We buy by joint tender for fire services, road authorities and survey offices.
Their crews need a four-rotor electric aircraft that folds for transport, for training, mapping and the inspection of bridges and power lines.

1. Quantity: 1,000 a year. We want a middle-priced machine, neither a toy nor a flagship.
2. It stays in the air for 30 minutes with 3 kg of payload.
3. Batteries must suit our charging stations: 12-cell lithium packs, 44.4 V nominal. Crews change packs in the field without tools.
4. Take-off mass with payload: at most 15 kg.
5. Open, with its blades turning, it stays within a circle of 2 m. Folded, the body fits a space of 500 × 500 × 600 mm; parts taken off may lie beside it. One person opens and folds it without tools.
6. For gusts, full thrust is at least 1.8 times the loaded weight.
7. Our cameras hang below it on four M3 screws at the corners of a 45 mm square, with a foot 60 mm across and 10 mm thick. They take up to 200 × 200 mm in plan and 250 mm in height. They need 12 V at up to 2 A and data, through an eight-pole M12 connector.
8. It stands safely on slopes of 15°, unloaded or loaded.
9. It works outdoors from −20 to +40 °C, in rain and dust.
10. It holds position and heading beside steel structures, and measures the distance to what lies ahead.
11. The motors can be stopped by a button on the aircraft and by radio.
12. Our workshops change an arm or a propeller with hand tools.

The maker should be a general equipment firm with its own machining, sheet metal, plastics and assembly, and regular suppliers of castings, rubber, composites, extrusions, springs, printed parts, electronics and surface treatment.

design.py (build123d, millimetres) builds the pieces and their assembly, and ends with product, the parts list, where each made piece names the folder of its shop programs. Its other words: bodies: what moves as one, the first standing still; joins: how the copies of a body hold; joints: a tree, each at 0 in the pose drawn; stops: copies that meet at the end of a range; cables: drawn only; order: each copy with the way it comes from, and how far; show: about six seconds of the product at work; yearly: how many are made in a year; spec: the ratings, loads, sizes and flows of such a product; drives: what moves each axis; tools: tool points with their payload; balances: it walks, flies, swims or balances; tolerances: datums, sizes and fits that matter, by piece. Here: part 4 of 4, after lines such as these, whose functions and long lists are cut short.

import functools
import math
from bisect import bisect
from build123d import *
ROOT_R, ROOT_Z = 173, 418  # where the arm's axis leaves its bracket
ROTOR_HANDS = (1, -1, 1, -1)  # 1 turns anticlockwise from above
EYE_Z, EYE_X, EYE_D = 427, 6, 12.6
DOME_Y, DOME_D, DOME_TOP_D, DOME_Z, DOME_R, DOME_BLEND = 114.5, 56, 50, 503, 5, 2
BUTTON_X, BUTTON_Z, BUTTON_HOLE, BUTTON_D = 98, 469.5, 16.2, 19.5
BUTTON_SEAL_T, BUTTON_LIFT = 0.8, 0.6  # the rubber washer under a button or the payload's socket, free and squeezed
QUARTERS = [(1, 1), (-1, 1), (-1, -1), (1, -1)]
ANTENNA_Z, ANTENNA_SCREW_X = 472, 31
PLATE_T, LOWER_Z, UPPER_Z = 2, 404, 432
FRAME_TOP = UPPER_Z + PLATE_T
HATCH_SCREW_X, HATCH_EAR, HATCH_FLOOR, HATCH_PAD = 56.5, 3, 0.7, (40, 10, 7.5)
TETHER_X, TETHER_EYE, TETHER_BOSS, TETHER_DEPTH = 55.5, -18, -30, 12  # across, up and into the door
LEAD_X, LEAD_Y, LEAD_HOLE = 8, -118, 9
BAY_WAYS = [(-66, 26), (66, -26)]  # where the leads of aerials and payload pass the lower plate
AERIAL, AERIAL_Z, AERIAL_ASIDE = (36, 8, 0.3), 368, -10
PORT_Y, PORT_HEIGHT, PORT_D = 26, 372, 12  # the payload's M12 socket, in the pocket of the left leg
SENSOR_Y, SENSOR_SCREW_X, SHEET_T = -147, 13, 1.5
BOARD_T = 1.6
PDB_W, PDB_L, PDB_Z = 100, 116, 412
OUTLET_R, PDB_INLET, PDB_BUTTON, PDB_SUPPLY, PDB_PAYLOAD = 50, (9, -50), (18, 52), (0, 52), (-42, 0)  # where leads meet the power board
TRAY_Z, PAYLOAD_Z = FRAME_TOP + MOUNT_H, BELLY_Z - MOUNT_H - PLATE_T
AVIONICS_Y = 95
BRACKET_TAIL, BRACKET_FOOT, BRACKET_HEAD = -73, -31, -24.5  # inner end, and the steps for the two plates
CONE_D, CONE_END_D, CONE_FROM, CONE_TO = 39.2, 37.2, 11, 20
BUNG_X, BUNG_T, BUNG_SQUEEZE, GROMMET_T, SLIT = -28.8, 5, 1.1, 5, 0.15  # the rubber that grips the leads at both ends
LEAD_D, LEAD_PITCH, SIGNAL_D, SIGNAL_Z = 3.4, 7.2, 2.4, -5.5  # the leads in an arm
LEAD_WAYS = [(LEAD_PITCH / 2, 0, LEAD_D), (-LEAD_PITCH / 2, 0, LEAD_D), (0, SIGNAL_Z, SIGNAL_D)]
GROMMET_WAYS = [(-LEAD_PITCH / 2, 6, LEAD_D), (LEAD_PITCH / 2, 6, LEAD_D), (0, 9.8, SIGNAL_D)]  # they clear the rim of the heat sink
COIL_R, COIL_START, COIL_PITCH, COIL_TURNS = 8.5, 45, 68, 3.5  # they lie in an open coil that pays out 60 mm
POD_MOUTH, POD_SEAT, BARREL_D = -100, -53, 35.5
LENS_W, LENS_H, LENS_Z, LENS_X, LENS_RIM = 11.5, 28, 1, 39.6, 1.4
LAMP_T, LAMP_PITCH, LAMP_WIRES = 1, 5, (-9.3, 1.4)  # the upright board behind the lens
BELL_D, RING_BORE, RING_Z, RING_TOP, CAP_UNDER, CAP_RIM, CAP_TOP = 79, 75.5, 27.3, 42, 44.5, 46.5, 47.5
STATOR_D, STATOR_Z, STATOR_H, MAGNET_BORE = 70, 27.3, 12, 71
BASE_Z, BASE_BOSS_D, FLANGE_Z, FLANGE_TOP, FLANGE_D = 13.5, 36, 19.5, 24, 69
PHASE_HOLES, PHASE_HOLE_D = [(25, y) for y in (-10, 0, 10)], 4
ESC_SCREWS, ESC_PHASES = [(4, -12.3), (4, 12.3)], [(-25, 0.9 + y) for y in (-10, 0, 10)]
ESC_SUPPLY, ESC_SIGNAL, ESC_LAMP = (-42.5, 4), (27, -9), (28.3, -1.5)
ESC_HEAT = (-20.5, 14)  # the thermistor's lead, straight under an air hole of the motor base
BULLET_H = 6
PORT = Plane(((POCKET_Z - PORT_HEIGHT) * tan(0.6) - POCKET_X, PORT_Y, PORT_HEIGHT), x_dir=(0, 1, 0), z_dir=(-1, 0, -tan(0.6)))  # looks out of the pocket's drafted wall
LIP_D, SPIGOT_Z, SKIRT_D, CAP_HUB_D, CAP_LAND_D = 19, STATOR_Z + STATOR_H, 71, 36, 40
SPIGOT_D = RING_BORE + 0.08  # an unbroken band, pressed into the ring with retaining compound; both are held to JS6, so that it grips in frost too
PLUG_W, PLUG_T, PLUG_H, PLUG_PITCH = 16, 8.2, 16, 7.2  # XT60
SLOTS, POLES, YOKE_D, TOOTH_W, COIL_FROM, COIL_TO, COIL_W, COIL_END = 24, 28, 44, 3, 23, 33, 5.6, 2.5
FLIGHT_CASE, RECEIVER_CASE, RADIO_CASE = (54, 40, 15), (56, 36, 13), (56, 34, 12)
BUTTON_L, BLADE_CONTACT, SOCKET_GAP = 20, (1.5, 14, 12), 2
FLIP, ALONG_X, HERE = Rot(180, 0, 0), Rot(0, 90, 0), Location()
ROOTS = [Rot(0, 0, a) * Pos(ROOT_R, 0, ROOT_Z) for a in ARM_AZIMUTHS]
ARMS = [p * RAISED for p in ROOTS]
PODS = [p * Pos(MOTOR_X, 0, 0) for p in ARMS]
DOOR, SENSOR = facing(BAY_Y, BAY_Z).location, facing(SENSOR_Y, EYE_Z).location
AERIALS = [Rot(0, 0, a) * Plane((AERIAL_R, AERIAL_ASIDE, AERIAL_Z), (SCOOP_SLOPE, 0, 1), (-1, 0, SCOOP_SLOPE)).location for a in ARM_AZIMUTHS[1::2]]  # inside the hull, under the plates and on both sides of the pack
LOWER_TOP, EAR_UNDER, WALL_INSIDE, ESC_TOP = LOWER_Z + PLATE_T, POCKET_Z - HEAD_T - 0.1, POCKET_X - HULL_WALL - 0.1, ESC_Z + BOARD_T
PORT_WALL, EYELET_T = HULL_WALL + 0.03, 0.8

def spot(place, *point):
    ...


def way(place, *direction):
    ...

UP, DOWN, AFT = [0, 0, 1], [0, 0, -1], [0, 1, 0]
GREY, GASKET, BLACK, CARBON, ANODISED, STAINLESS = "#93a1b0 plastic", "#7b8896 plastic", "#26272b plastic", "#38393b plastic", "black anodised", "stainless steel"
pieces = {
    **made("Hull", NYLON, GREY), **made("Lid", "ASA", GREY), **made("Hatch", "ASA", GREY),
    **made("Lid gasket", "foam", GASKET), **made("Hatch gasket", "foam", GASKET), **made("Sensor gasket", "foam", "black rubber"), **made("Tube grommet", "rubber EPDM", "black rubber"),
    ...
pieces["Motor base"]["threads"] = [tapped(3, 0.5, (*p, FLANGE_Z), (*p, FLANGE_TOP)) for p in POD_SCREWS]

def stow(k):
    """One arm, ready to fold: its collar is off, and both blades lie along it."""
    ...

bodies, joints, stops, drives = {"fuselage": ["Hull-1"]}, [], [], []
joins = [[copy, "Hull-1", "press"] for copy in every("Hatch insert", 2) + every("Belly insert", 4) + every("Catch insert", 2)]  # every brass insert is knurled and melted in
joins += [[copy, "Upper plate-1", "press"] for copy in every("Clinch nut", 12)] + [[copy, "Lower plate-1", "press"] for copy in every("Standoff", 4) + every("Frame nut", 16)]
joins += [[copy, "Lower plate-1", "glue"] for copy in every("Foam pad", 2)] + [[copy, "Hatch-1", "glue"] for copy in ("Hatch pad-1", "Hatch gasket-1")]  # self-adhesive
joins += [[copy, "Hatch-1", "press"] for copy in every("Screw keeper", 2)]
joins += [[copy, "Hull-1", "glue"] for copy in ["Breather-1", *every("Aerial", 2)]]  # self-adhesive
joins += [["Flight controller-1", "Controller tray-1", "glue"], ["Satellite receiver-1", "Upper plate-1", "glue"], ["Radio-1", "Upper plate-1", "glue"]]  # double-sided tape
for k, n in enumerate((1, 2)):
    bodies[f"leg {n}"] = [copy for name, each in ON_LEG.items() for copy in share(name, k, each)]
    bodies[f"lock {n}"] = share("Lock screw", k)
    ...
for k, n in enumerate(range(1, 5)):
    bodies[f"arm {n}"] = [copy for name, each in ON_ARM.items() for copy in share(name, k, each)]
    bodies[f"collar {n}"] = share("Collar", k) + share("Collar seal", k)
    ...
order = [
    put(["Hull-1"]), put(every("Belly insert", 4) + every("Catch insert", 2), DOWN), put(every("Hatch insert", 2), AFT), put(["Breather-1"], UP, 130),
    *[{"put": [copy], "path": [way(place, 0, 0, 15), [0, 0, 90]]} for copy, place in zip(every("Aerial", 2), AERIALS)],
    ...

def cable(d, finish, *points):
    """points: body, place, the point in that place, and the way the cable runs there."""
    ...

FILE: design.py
def inboard(d, finish, *points):
    return cable(d, finish, *[("fuselage", HERE, point, heading) for point, heading in points])

def along_arm(k, lead):
    """A lead's way through bracket, sleeve and tube; between bung and grommet it is coiled, for the 35 mm that the fold draws out."""
    arm, ahead, coil, (y, z, _) = f"arm {k + 1}", (1, 0, 0), [], LEAD_WAYS[lead]
    for i in range(int(4 * COIL_TURNS) + 1):
        c, s = (f(math.atan2(z, y) + i * math.pi / 2) for f in (math.cos, math.sin))
        coil += [(arm, ARMS[k], (COIL_START + i * COIL_PITCH / 4, COIL_R * c, COIL_R * s), (COIL_PITCH / math.tau, -COIL_R * s, COIL_R * c))]
    return [*[("fuselage", ROOTS[k], (x, y, z), ahead) for x in (BRACKET_TAIL - 10, BUNG_X + BUNG_T)], (arm, ARMS[k], (CONE_FROM, y, z), ahead), *coil,
            *[(arm, PODS[k], (x, *GROMMET_WAYS[lead][:2]), ahead) for x in (POD_SEAT - GROMMET_T, POD_SEAT)]]


def in_pod(k, *points):
    return [(f"arm {k + 1}", PODS[k], point, heading) for point, heading in points]


# Supply rails and what hangs on them
#   VBAT  44.4 V (50.4 V full), 32 A in hover with the payload, 100 A at full thrust: pack with its fuse, blade socket, two 8 AWG leads, power board
#   Motor return: four 100 V transistors on the power board, closed while the 5 V rail is up; the stop button opens them, and so does the flight controller on a command by radio;
#         each XT60 outlet feeds one controller board with up to 25 A by two 14 AWG leads, and that board drives its stator by three phase wires with bullet plugs;
#         it measures each phase, holds the current to 35 A, and shuts its bridge within a microsecond at 60 A
#   5 V   3 A, from the power board's converter: flight controller, and through its ports receiver, radio and rangefinder; it stays on after a stop
#         The power button only starts it; the flight controller then holds it on, and lets go on a long press when the rotors are disarmed
#   12 V  3 A, from the power board's second converter: the payload's M12 socket, whose other poles carry the flight controller's data lead
#   12 V 0.2 A and 3.3 V 0.1 A, from two converters on each controller board: gate drivers, lamp board and microcontroller; the front lamps burn steadily, and the rear ones flash
#   Throttle: one four-core lead from the flight controller to each controller board, two cores of it for the board's optocoupler; the rotors have no brake and no encoder
#   Winding heat: the lead's other two cores cross the board, apart from its circuits, to the thermistor in the winding;
#         the thermistor's own lead is drawn straight, but needs a small plug and 60 mm of slack, tied to a phase lead, so that it can be joined before the pod is closed
#   Antennas: fed by the receiver through their coaxial leads; these and the buttons' leads have a loop, so that the lid lifts 100 mm to unplug them
#   Aerials: one coaxial lead each from the radio
PDB_TOP, PORT_Z, FLIGHT_Y = PDB_Z + BOARD_T, TRAY_Z + PLATE_T + FLIGHT_CASE[2] / 2, FLIGHT_CASE[1] / 2
UNIT_Z, PLUG_TOP, PHASE_Z = FRAME_TOP + 6, PDB_TOP + 1.5 * PLUG_H - ROOT_Z, BASE_Z - 1.2
AHEAD, BACK = (1, 0, 0), (-1, 0, 0)
PHASE_DIP = ((0, 0, 8.5), AHEAD)  # the middle phase lead bows down, away from the shaft's turning screw
cables = []
for k, (sx, sy) in enumerate(QUARTERS):
    r = OUTLET_R - ROOT_R
    for lead, (side, colour) in enumerate(((1, "red rubber"), (-1, "black rubber"))):
        y = LEAD_WAYS[lead][0]
        cables += [cable(LEAD_D, colour, ("fuselage", ROOTS[k], (r, y, PLUG_TOP), UP), ("fuselage", ROOTS[k], (r + 11, y, PLUG_TOP + 11), AHEAD),
                         ("fuselage", ROOTS[k], (r + 22, y, PLUG_TOP), DOWN), *along_arm(k, lead), *in_pod(k, ((ESC_SUPPLY[0], -side * ESC_SUPPLY[1], ESC_TOP), DOWN)))]
    cables += [cable(SIGNAL_D, "white rubber", ("fuselage", HERE, (sx * 14, sy * FLIGHT_Y, PORT_Z), (0, sy, 0)), ("fuselage", HERE, (sx * 25, sy * 46, 440), (0.5 * sx, 0.5 * sy, -1)), *along_arm(k, 2),
                     *in_pod(k, ((-36, 0, 11), AHEAD), ((-25, -4.1, 8), (1, -0.2, -0.3)), ((ESC_SIGNAL[0] - 8, -5, 5), AHEAD), ((*ESC_SIGNAL, ESC_TOP), DOWN)))]
    cables += [cable(2.2, "black rubber", *in_pod(k, ((*a, ESC_TOP + BULLET_H + 2.6), UP), ((a[0] + 7, a[1], PHASE_Z), AHEAD), *([] if b[1] else [PHASE_DIP]), ((b[0] - 7, b[1], PHASE_Z), AHEAD),
                                                  ((*b, FLANGE_Z - 0.5), UP), ((*b, STATOR_Z - COIL_END + 0.2), UP))) for a, b in zip(ESC_PHASES, PHASE_HOLES)]
    cables += [cable(1.1, colour, *in_pod(k, ((ESC_LAMP[0], ESC_LAMP[1] + s * LAMP_WIRES[1], ESC_TOP), UP), ((LENS_X - LAMP_T, s * LAMP_WIRES[1], LENS_Z - LAMP_WIRES[0]), AHEAD)))
               for s, colour in ((1, "red rubber"), (-1, "black rubber"))]
    cables += [cable(1.2, "white rubber", *in_pod(k, ((*ESC_HEAT, ESC_TOP), UP), ((*ESC_HEAT, STATOR_Z - COIL_END + 0.2), UP)))]  # from the winding's thermistor
for side, colour, (wx, wy), aerial in zip((1, -1), ("red rubber", "black rubber"), BAY_WAYS[::-1], AERIALS[::-1]):
    x, (bx, by) = side * LEAD_X, PDB_BUTTON
    cables += [inboard(6, colour, ((x, LEAD_Y, LOWER_Z), UP), ((x, LEAD_Y + 22, 426), AFT), ((x, -78, 426), AFT), ((side * PDB_INLET[0], PDB_INLET[1], PDB_TOP), (0, 0.6, -1)))]
    cables += [inboard(2.4, "black rubber", ((side * BUTTON_X, 0, BUTTON_Z + BUTTON_LIFT - BUTTON_L), DOWN), ((side * BUTTON_X, 14, 440), AFT), ((side * 100, 60, 448), AFT),
                       ((side * 70, 95, 452), (-side, 0, 0)), ((side * 30, 68, 450), (-side, -1, -0.5)), ((side * bx, by, PDB_TOP), DOWN))]
    cables += [cable(1.2, "black rubber", *[("fuselage", HERE, *p) for p in (
        ((side * RADIO_CASE[0] / 2, AVIONICS_Y - 6, UNIT_Z), (side, 0, 0)), ((side * 62, 76, 441), (side, -1, 0)), ((side * 89, wy + 4, 438), (0, -0.5, -1)), ((wx, wy - 2.3, LOWER_TOP + 2), DOWN),
        ((wx, wy - 2.3, LOWER_Z - 4), DOWN), ((side * 72, -side * 60, 390), (side, -3 * side, 0)))], ("fuselage", aerial, (AERIAL[0] / 2 - 2, 0, AERIAL[2]), (-1, 0, -0.3)))]
wx, wy = BAY_WAYS[0]
to_port = lambda x, y: [((x, y, LOWER_TOP + 2), DOWN), ((x, y, LOWER_Z - 4), DOWN), ((x + 8, y, PORT_HEIGHT + 13), DOWN), (spot(PORT.location, y - PORT_Y, 0, BUTTON_LIFT - 12), BACK)]
cables += [
    inboard(3, "black rubber", ((*PDB_PAYLOAD, PDB_TOP), UP), ((-53, 12, 427), (-1, 1, 0)), *to_port(wx + 1.2, wy + 0.8)),
    inboard(2.4, "black rubber", ((-FLIGHT_CASE[0] / 2, 6, PORT_Z), BACK), ((-48, 30, 446), (-0.3, 0.5, -1)), ((-58, 32, 422), (-1, -0.3, -1)), *to_port(wx - 1.6, wy + 0.8)),
    inboard(3, "black rubber", ((*PDB_SUPPLY, PDB_TOP), UP), ((0, PDB_SUPPLY[1], 438), UP), ((0, FLIGHT_Y, PORT_Z), (0, -1, 0))),
    inboard(3, "black rubber", ((0, -FLIGHT_Y, PORT_Z), (0, -1, 0)), ((0, RECEIVER_CASE[1] / 2 - AVIONICS_Y, UNIT_Z), (0, -1, 0))),
    inboard(3, "black rubber", ((FLIGHT_CASE[0] / 2, 6, PORT_Z), AHEAD), ((40, 20, 456), AFT), ((24, 50, 456), (-0.5, 1, 0)), ((14, AVIONICS_Y - RADIO_CASE[1] / 2, UNIT_Z), AFT)),
    inboard(2.4, "black rubber", ((FLIGHT_CASE[0] / 2, -6, PORT_Z), AHEAD), ((40, -20, 458), (0, -1, 0)), ((40, -110, 452), (0, -1, 0)), ((10, -140, 450), (-1, -1, 0)), ((0, SENSOR_Y - 5, EYE_Z + 8.5), DOWN)),
    inboard(1.8, "black rubber", ((14, -AVIONICS_Y - RECEIVER_CASE[1] / 2, UNIT_Z), (0, -1, 0)), ((26, -124, 443), (1, 0, 0.2)), ((50, -100, 446), (0, 1, 0.1)),
            ((50, -70, 462), (0, 1, 0.2)), ((28, -54, 465), BACK), ((0, -90, 458), (0, -1, 0)), ((0, -DOME_Y, ANTENNA_Z - 1.5), UP)),
    inboard(1.8, "black rubber", ((-14, -AVIONICS_Y - RECEIVER_CASE[1] / 2, UNIT_Z), (0, -1, 0)), ((-28, -124, 446), (-1, 0, 0.4)), ((-42, -105, 456), AFT), ((-42, 70, 460), AFT),
            ((-14, DOME_Y - 4, 456), (1, 0.5, 0)), ((0, DOME_Y, ANTENNA_Z - 1.5), UP)),
    cable(1, STAINLESS, *[("fuselage", DOOR, *p) for p in (((TETHER_X + 2.8, TETHER_BOSS, EYELET_T / 2 - TETHER_DEPTH), AHEAD), ((TETHER_X + 10, TETHER_BOSS - 30, 8), (0, -1, 0.4)), ((TETHER_X, TETHER_BOSS - 42, 14), BACK),
                                                           ((TETHER_X - 6, TETHER_EYE - 12, 12), AFT), ((TETHER_X, TETHER_EYE, HATCH_EAR), DOWN))]),  # the hatch hangs on it while the pack is changed
]


def all_arms(name, value):
    return {name.format(k + 1): value(k) for k in range(4)}


STOWED = {name: value for k in range(4) for name, value in stow(k).items()}
show = [
    {"move": STOWED, "seconds": 0.8},
    {"move": all_arms("fold {}", lambda k: 60), "seconds": 0.9},
    {"move": all_arms("fold {}", lambda k: 0), "seconds": 0.9},
    {"move": dict.fromkeys(STOWED, 0), "seconds": 0.8},
    {"move": all_arms("rotor {}", lambda k: ROTOR_HANDS[k] * 2160), "seconds": 3, "steady": True},
]

product = {
    "name": "Folding quadcopter with carbon arms",
    "yearly": 1000,
    "pieces": pieces,
    "bodies": bodies,
    "joins": joins,
    "joints": joints,
    "stops": stops,
    "drives": drives,
    "tools": [{"on": "Payload plate-1", "at": [0, 0, PAYLOAD_Z], "payload_kg": 3}],
    "tolerances": {
        "Bell cap": {"features": [{"at": [SPIGOT_D / 2, 0, (SPIGOT_Z + RING_TOP) / 2], "size": "js6"}]},
        "Rotor ring": {"features": [{"at": [RING_BORE / 2, 0, (SPIGOT_Z + RING_TOP) / 2], "size": "JS6"}]},
    },
    "balances": True,
    "cables": cables,
    "order": order,
    "show": show,
    "spec": {
        "grams": 10200,
        "volts": 44.4,
        "watts": 1500,  # in hover with the payload, and a little more for wind and climbing
        "run_hours": 0.5,
        "loads": [{"on": f"Hub-{k + 1}", "newtons": 80, "way": way(PODS[k], 0, 0, 1)} for k in range(4)] + [{"on": "Payload plate-1", "newtons": 30, "way": DOWN}],
    },
}
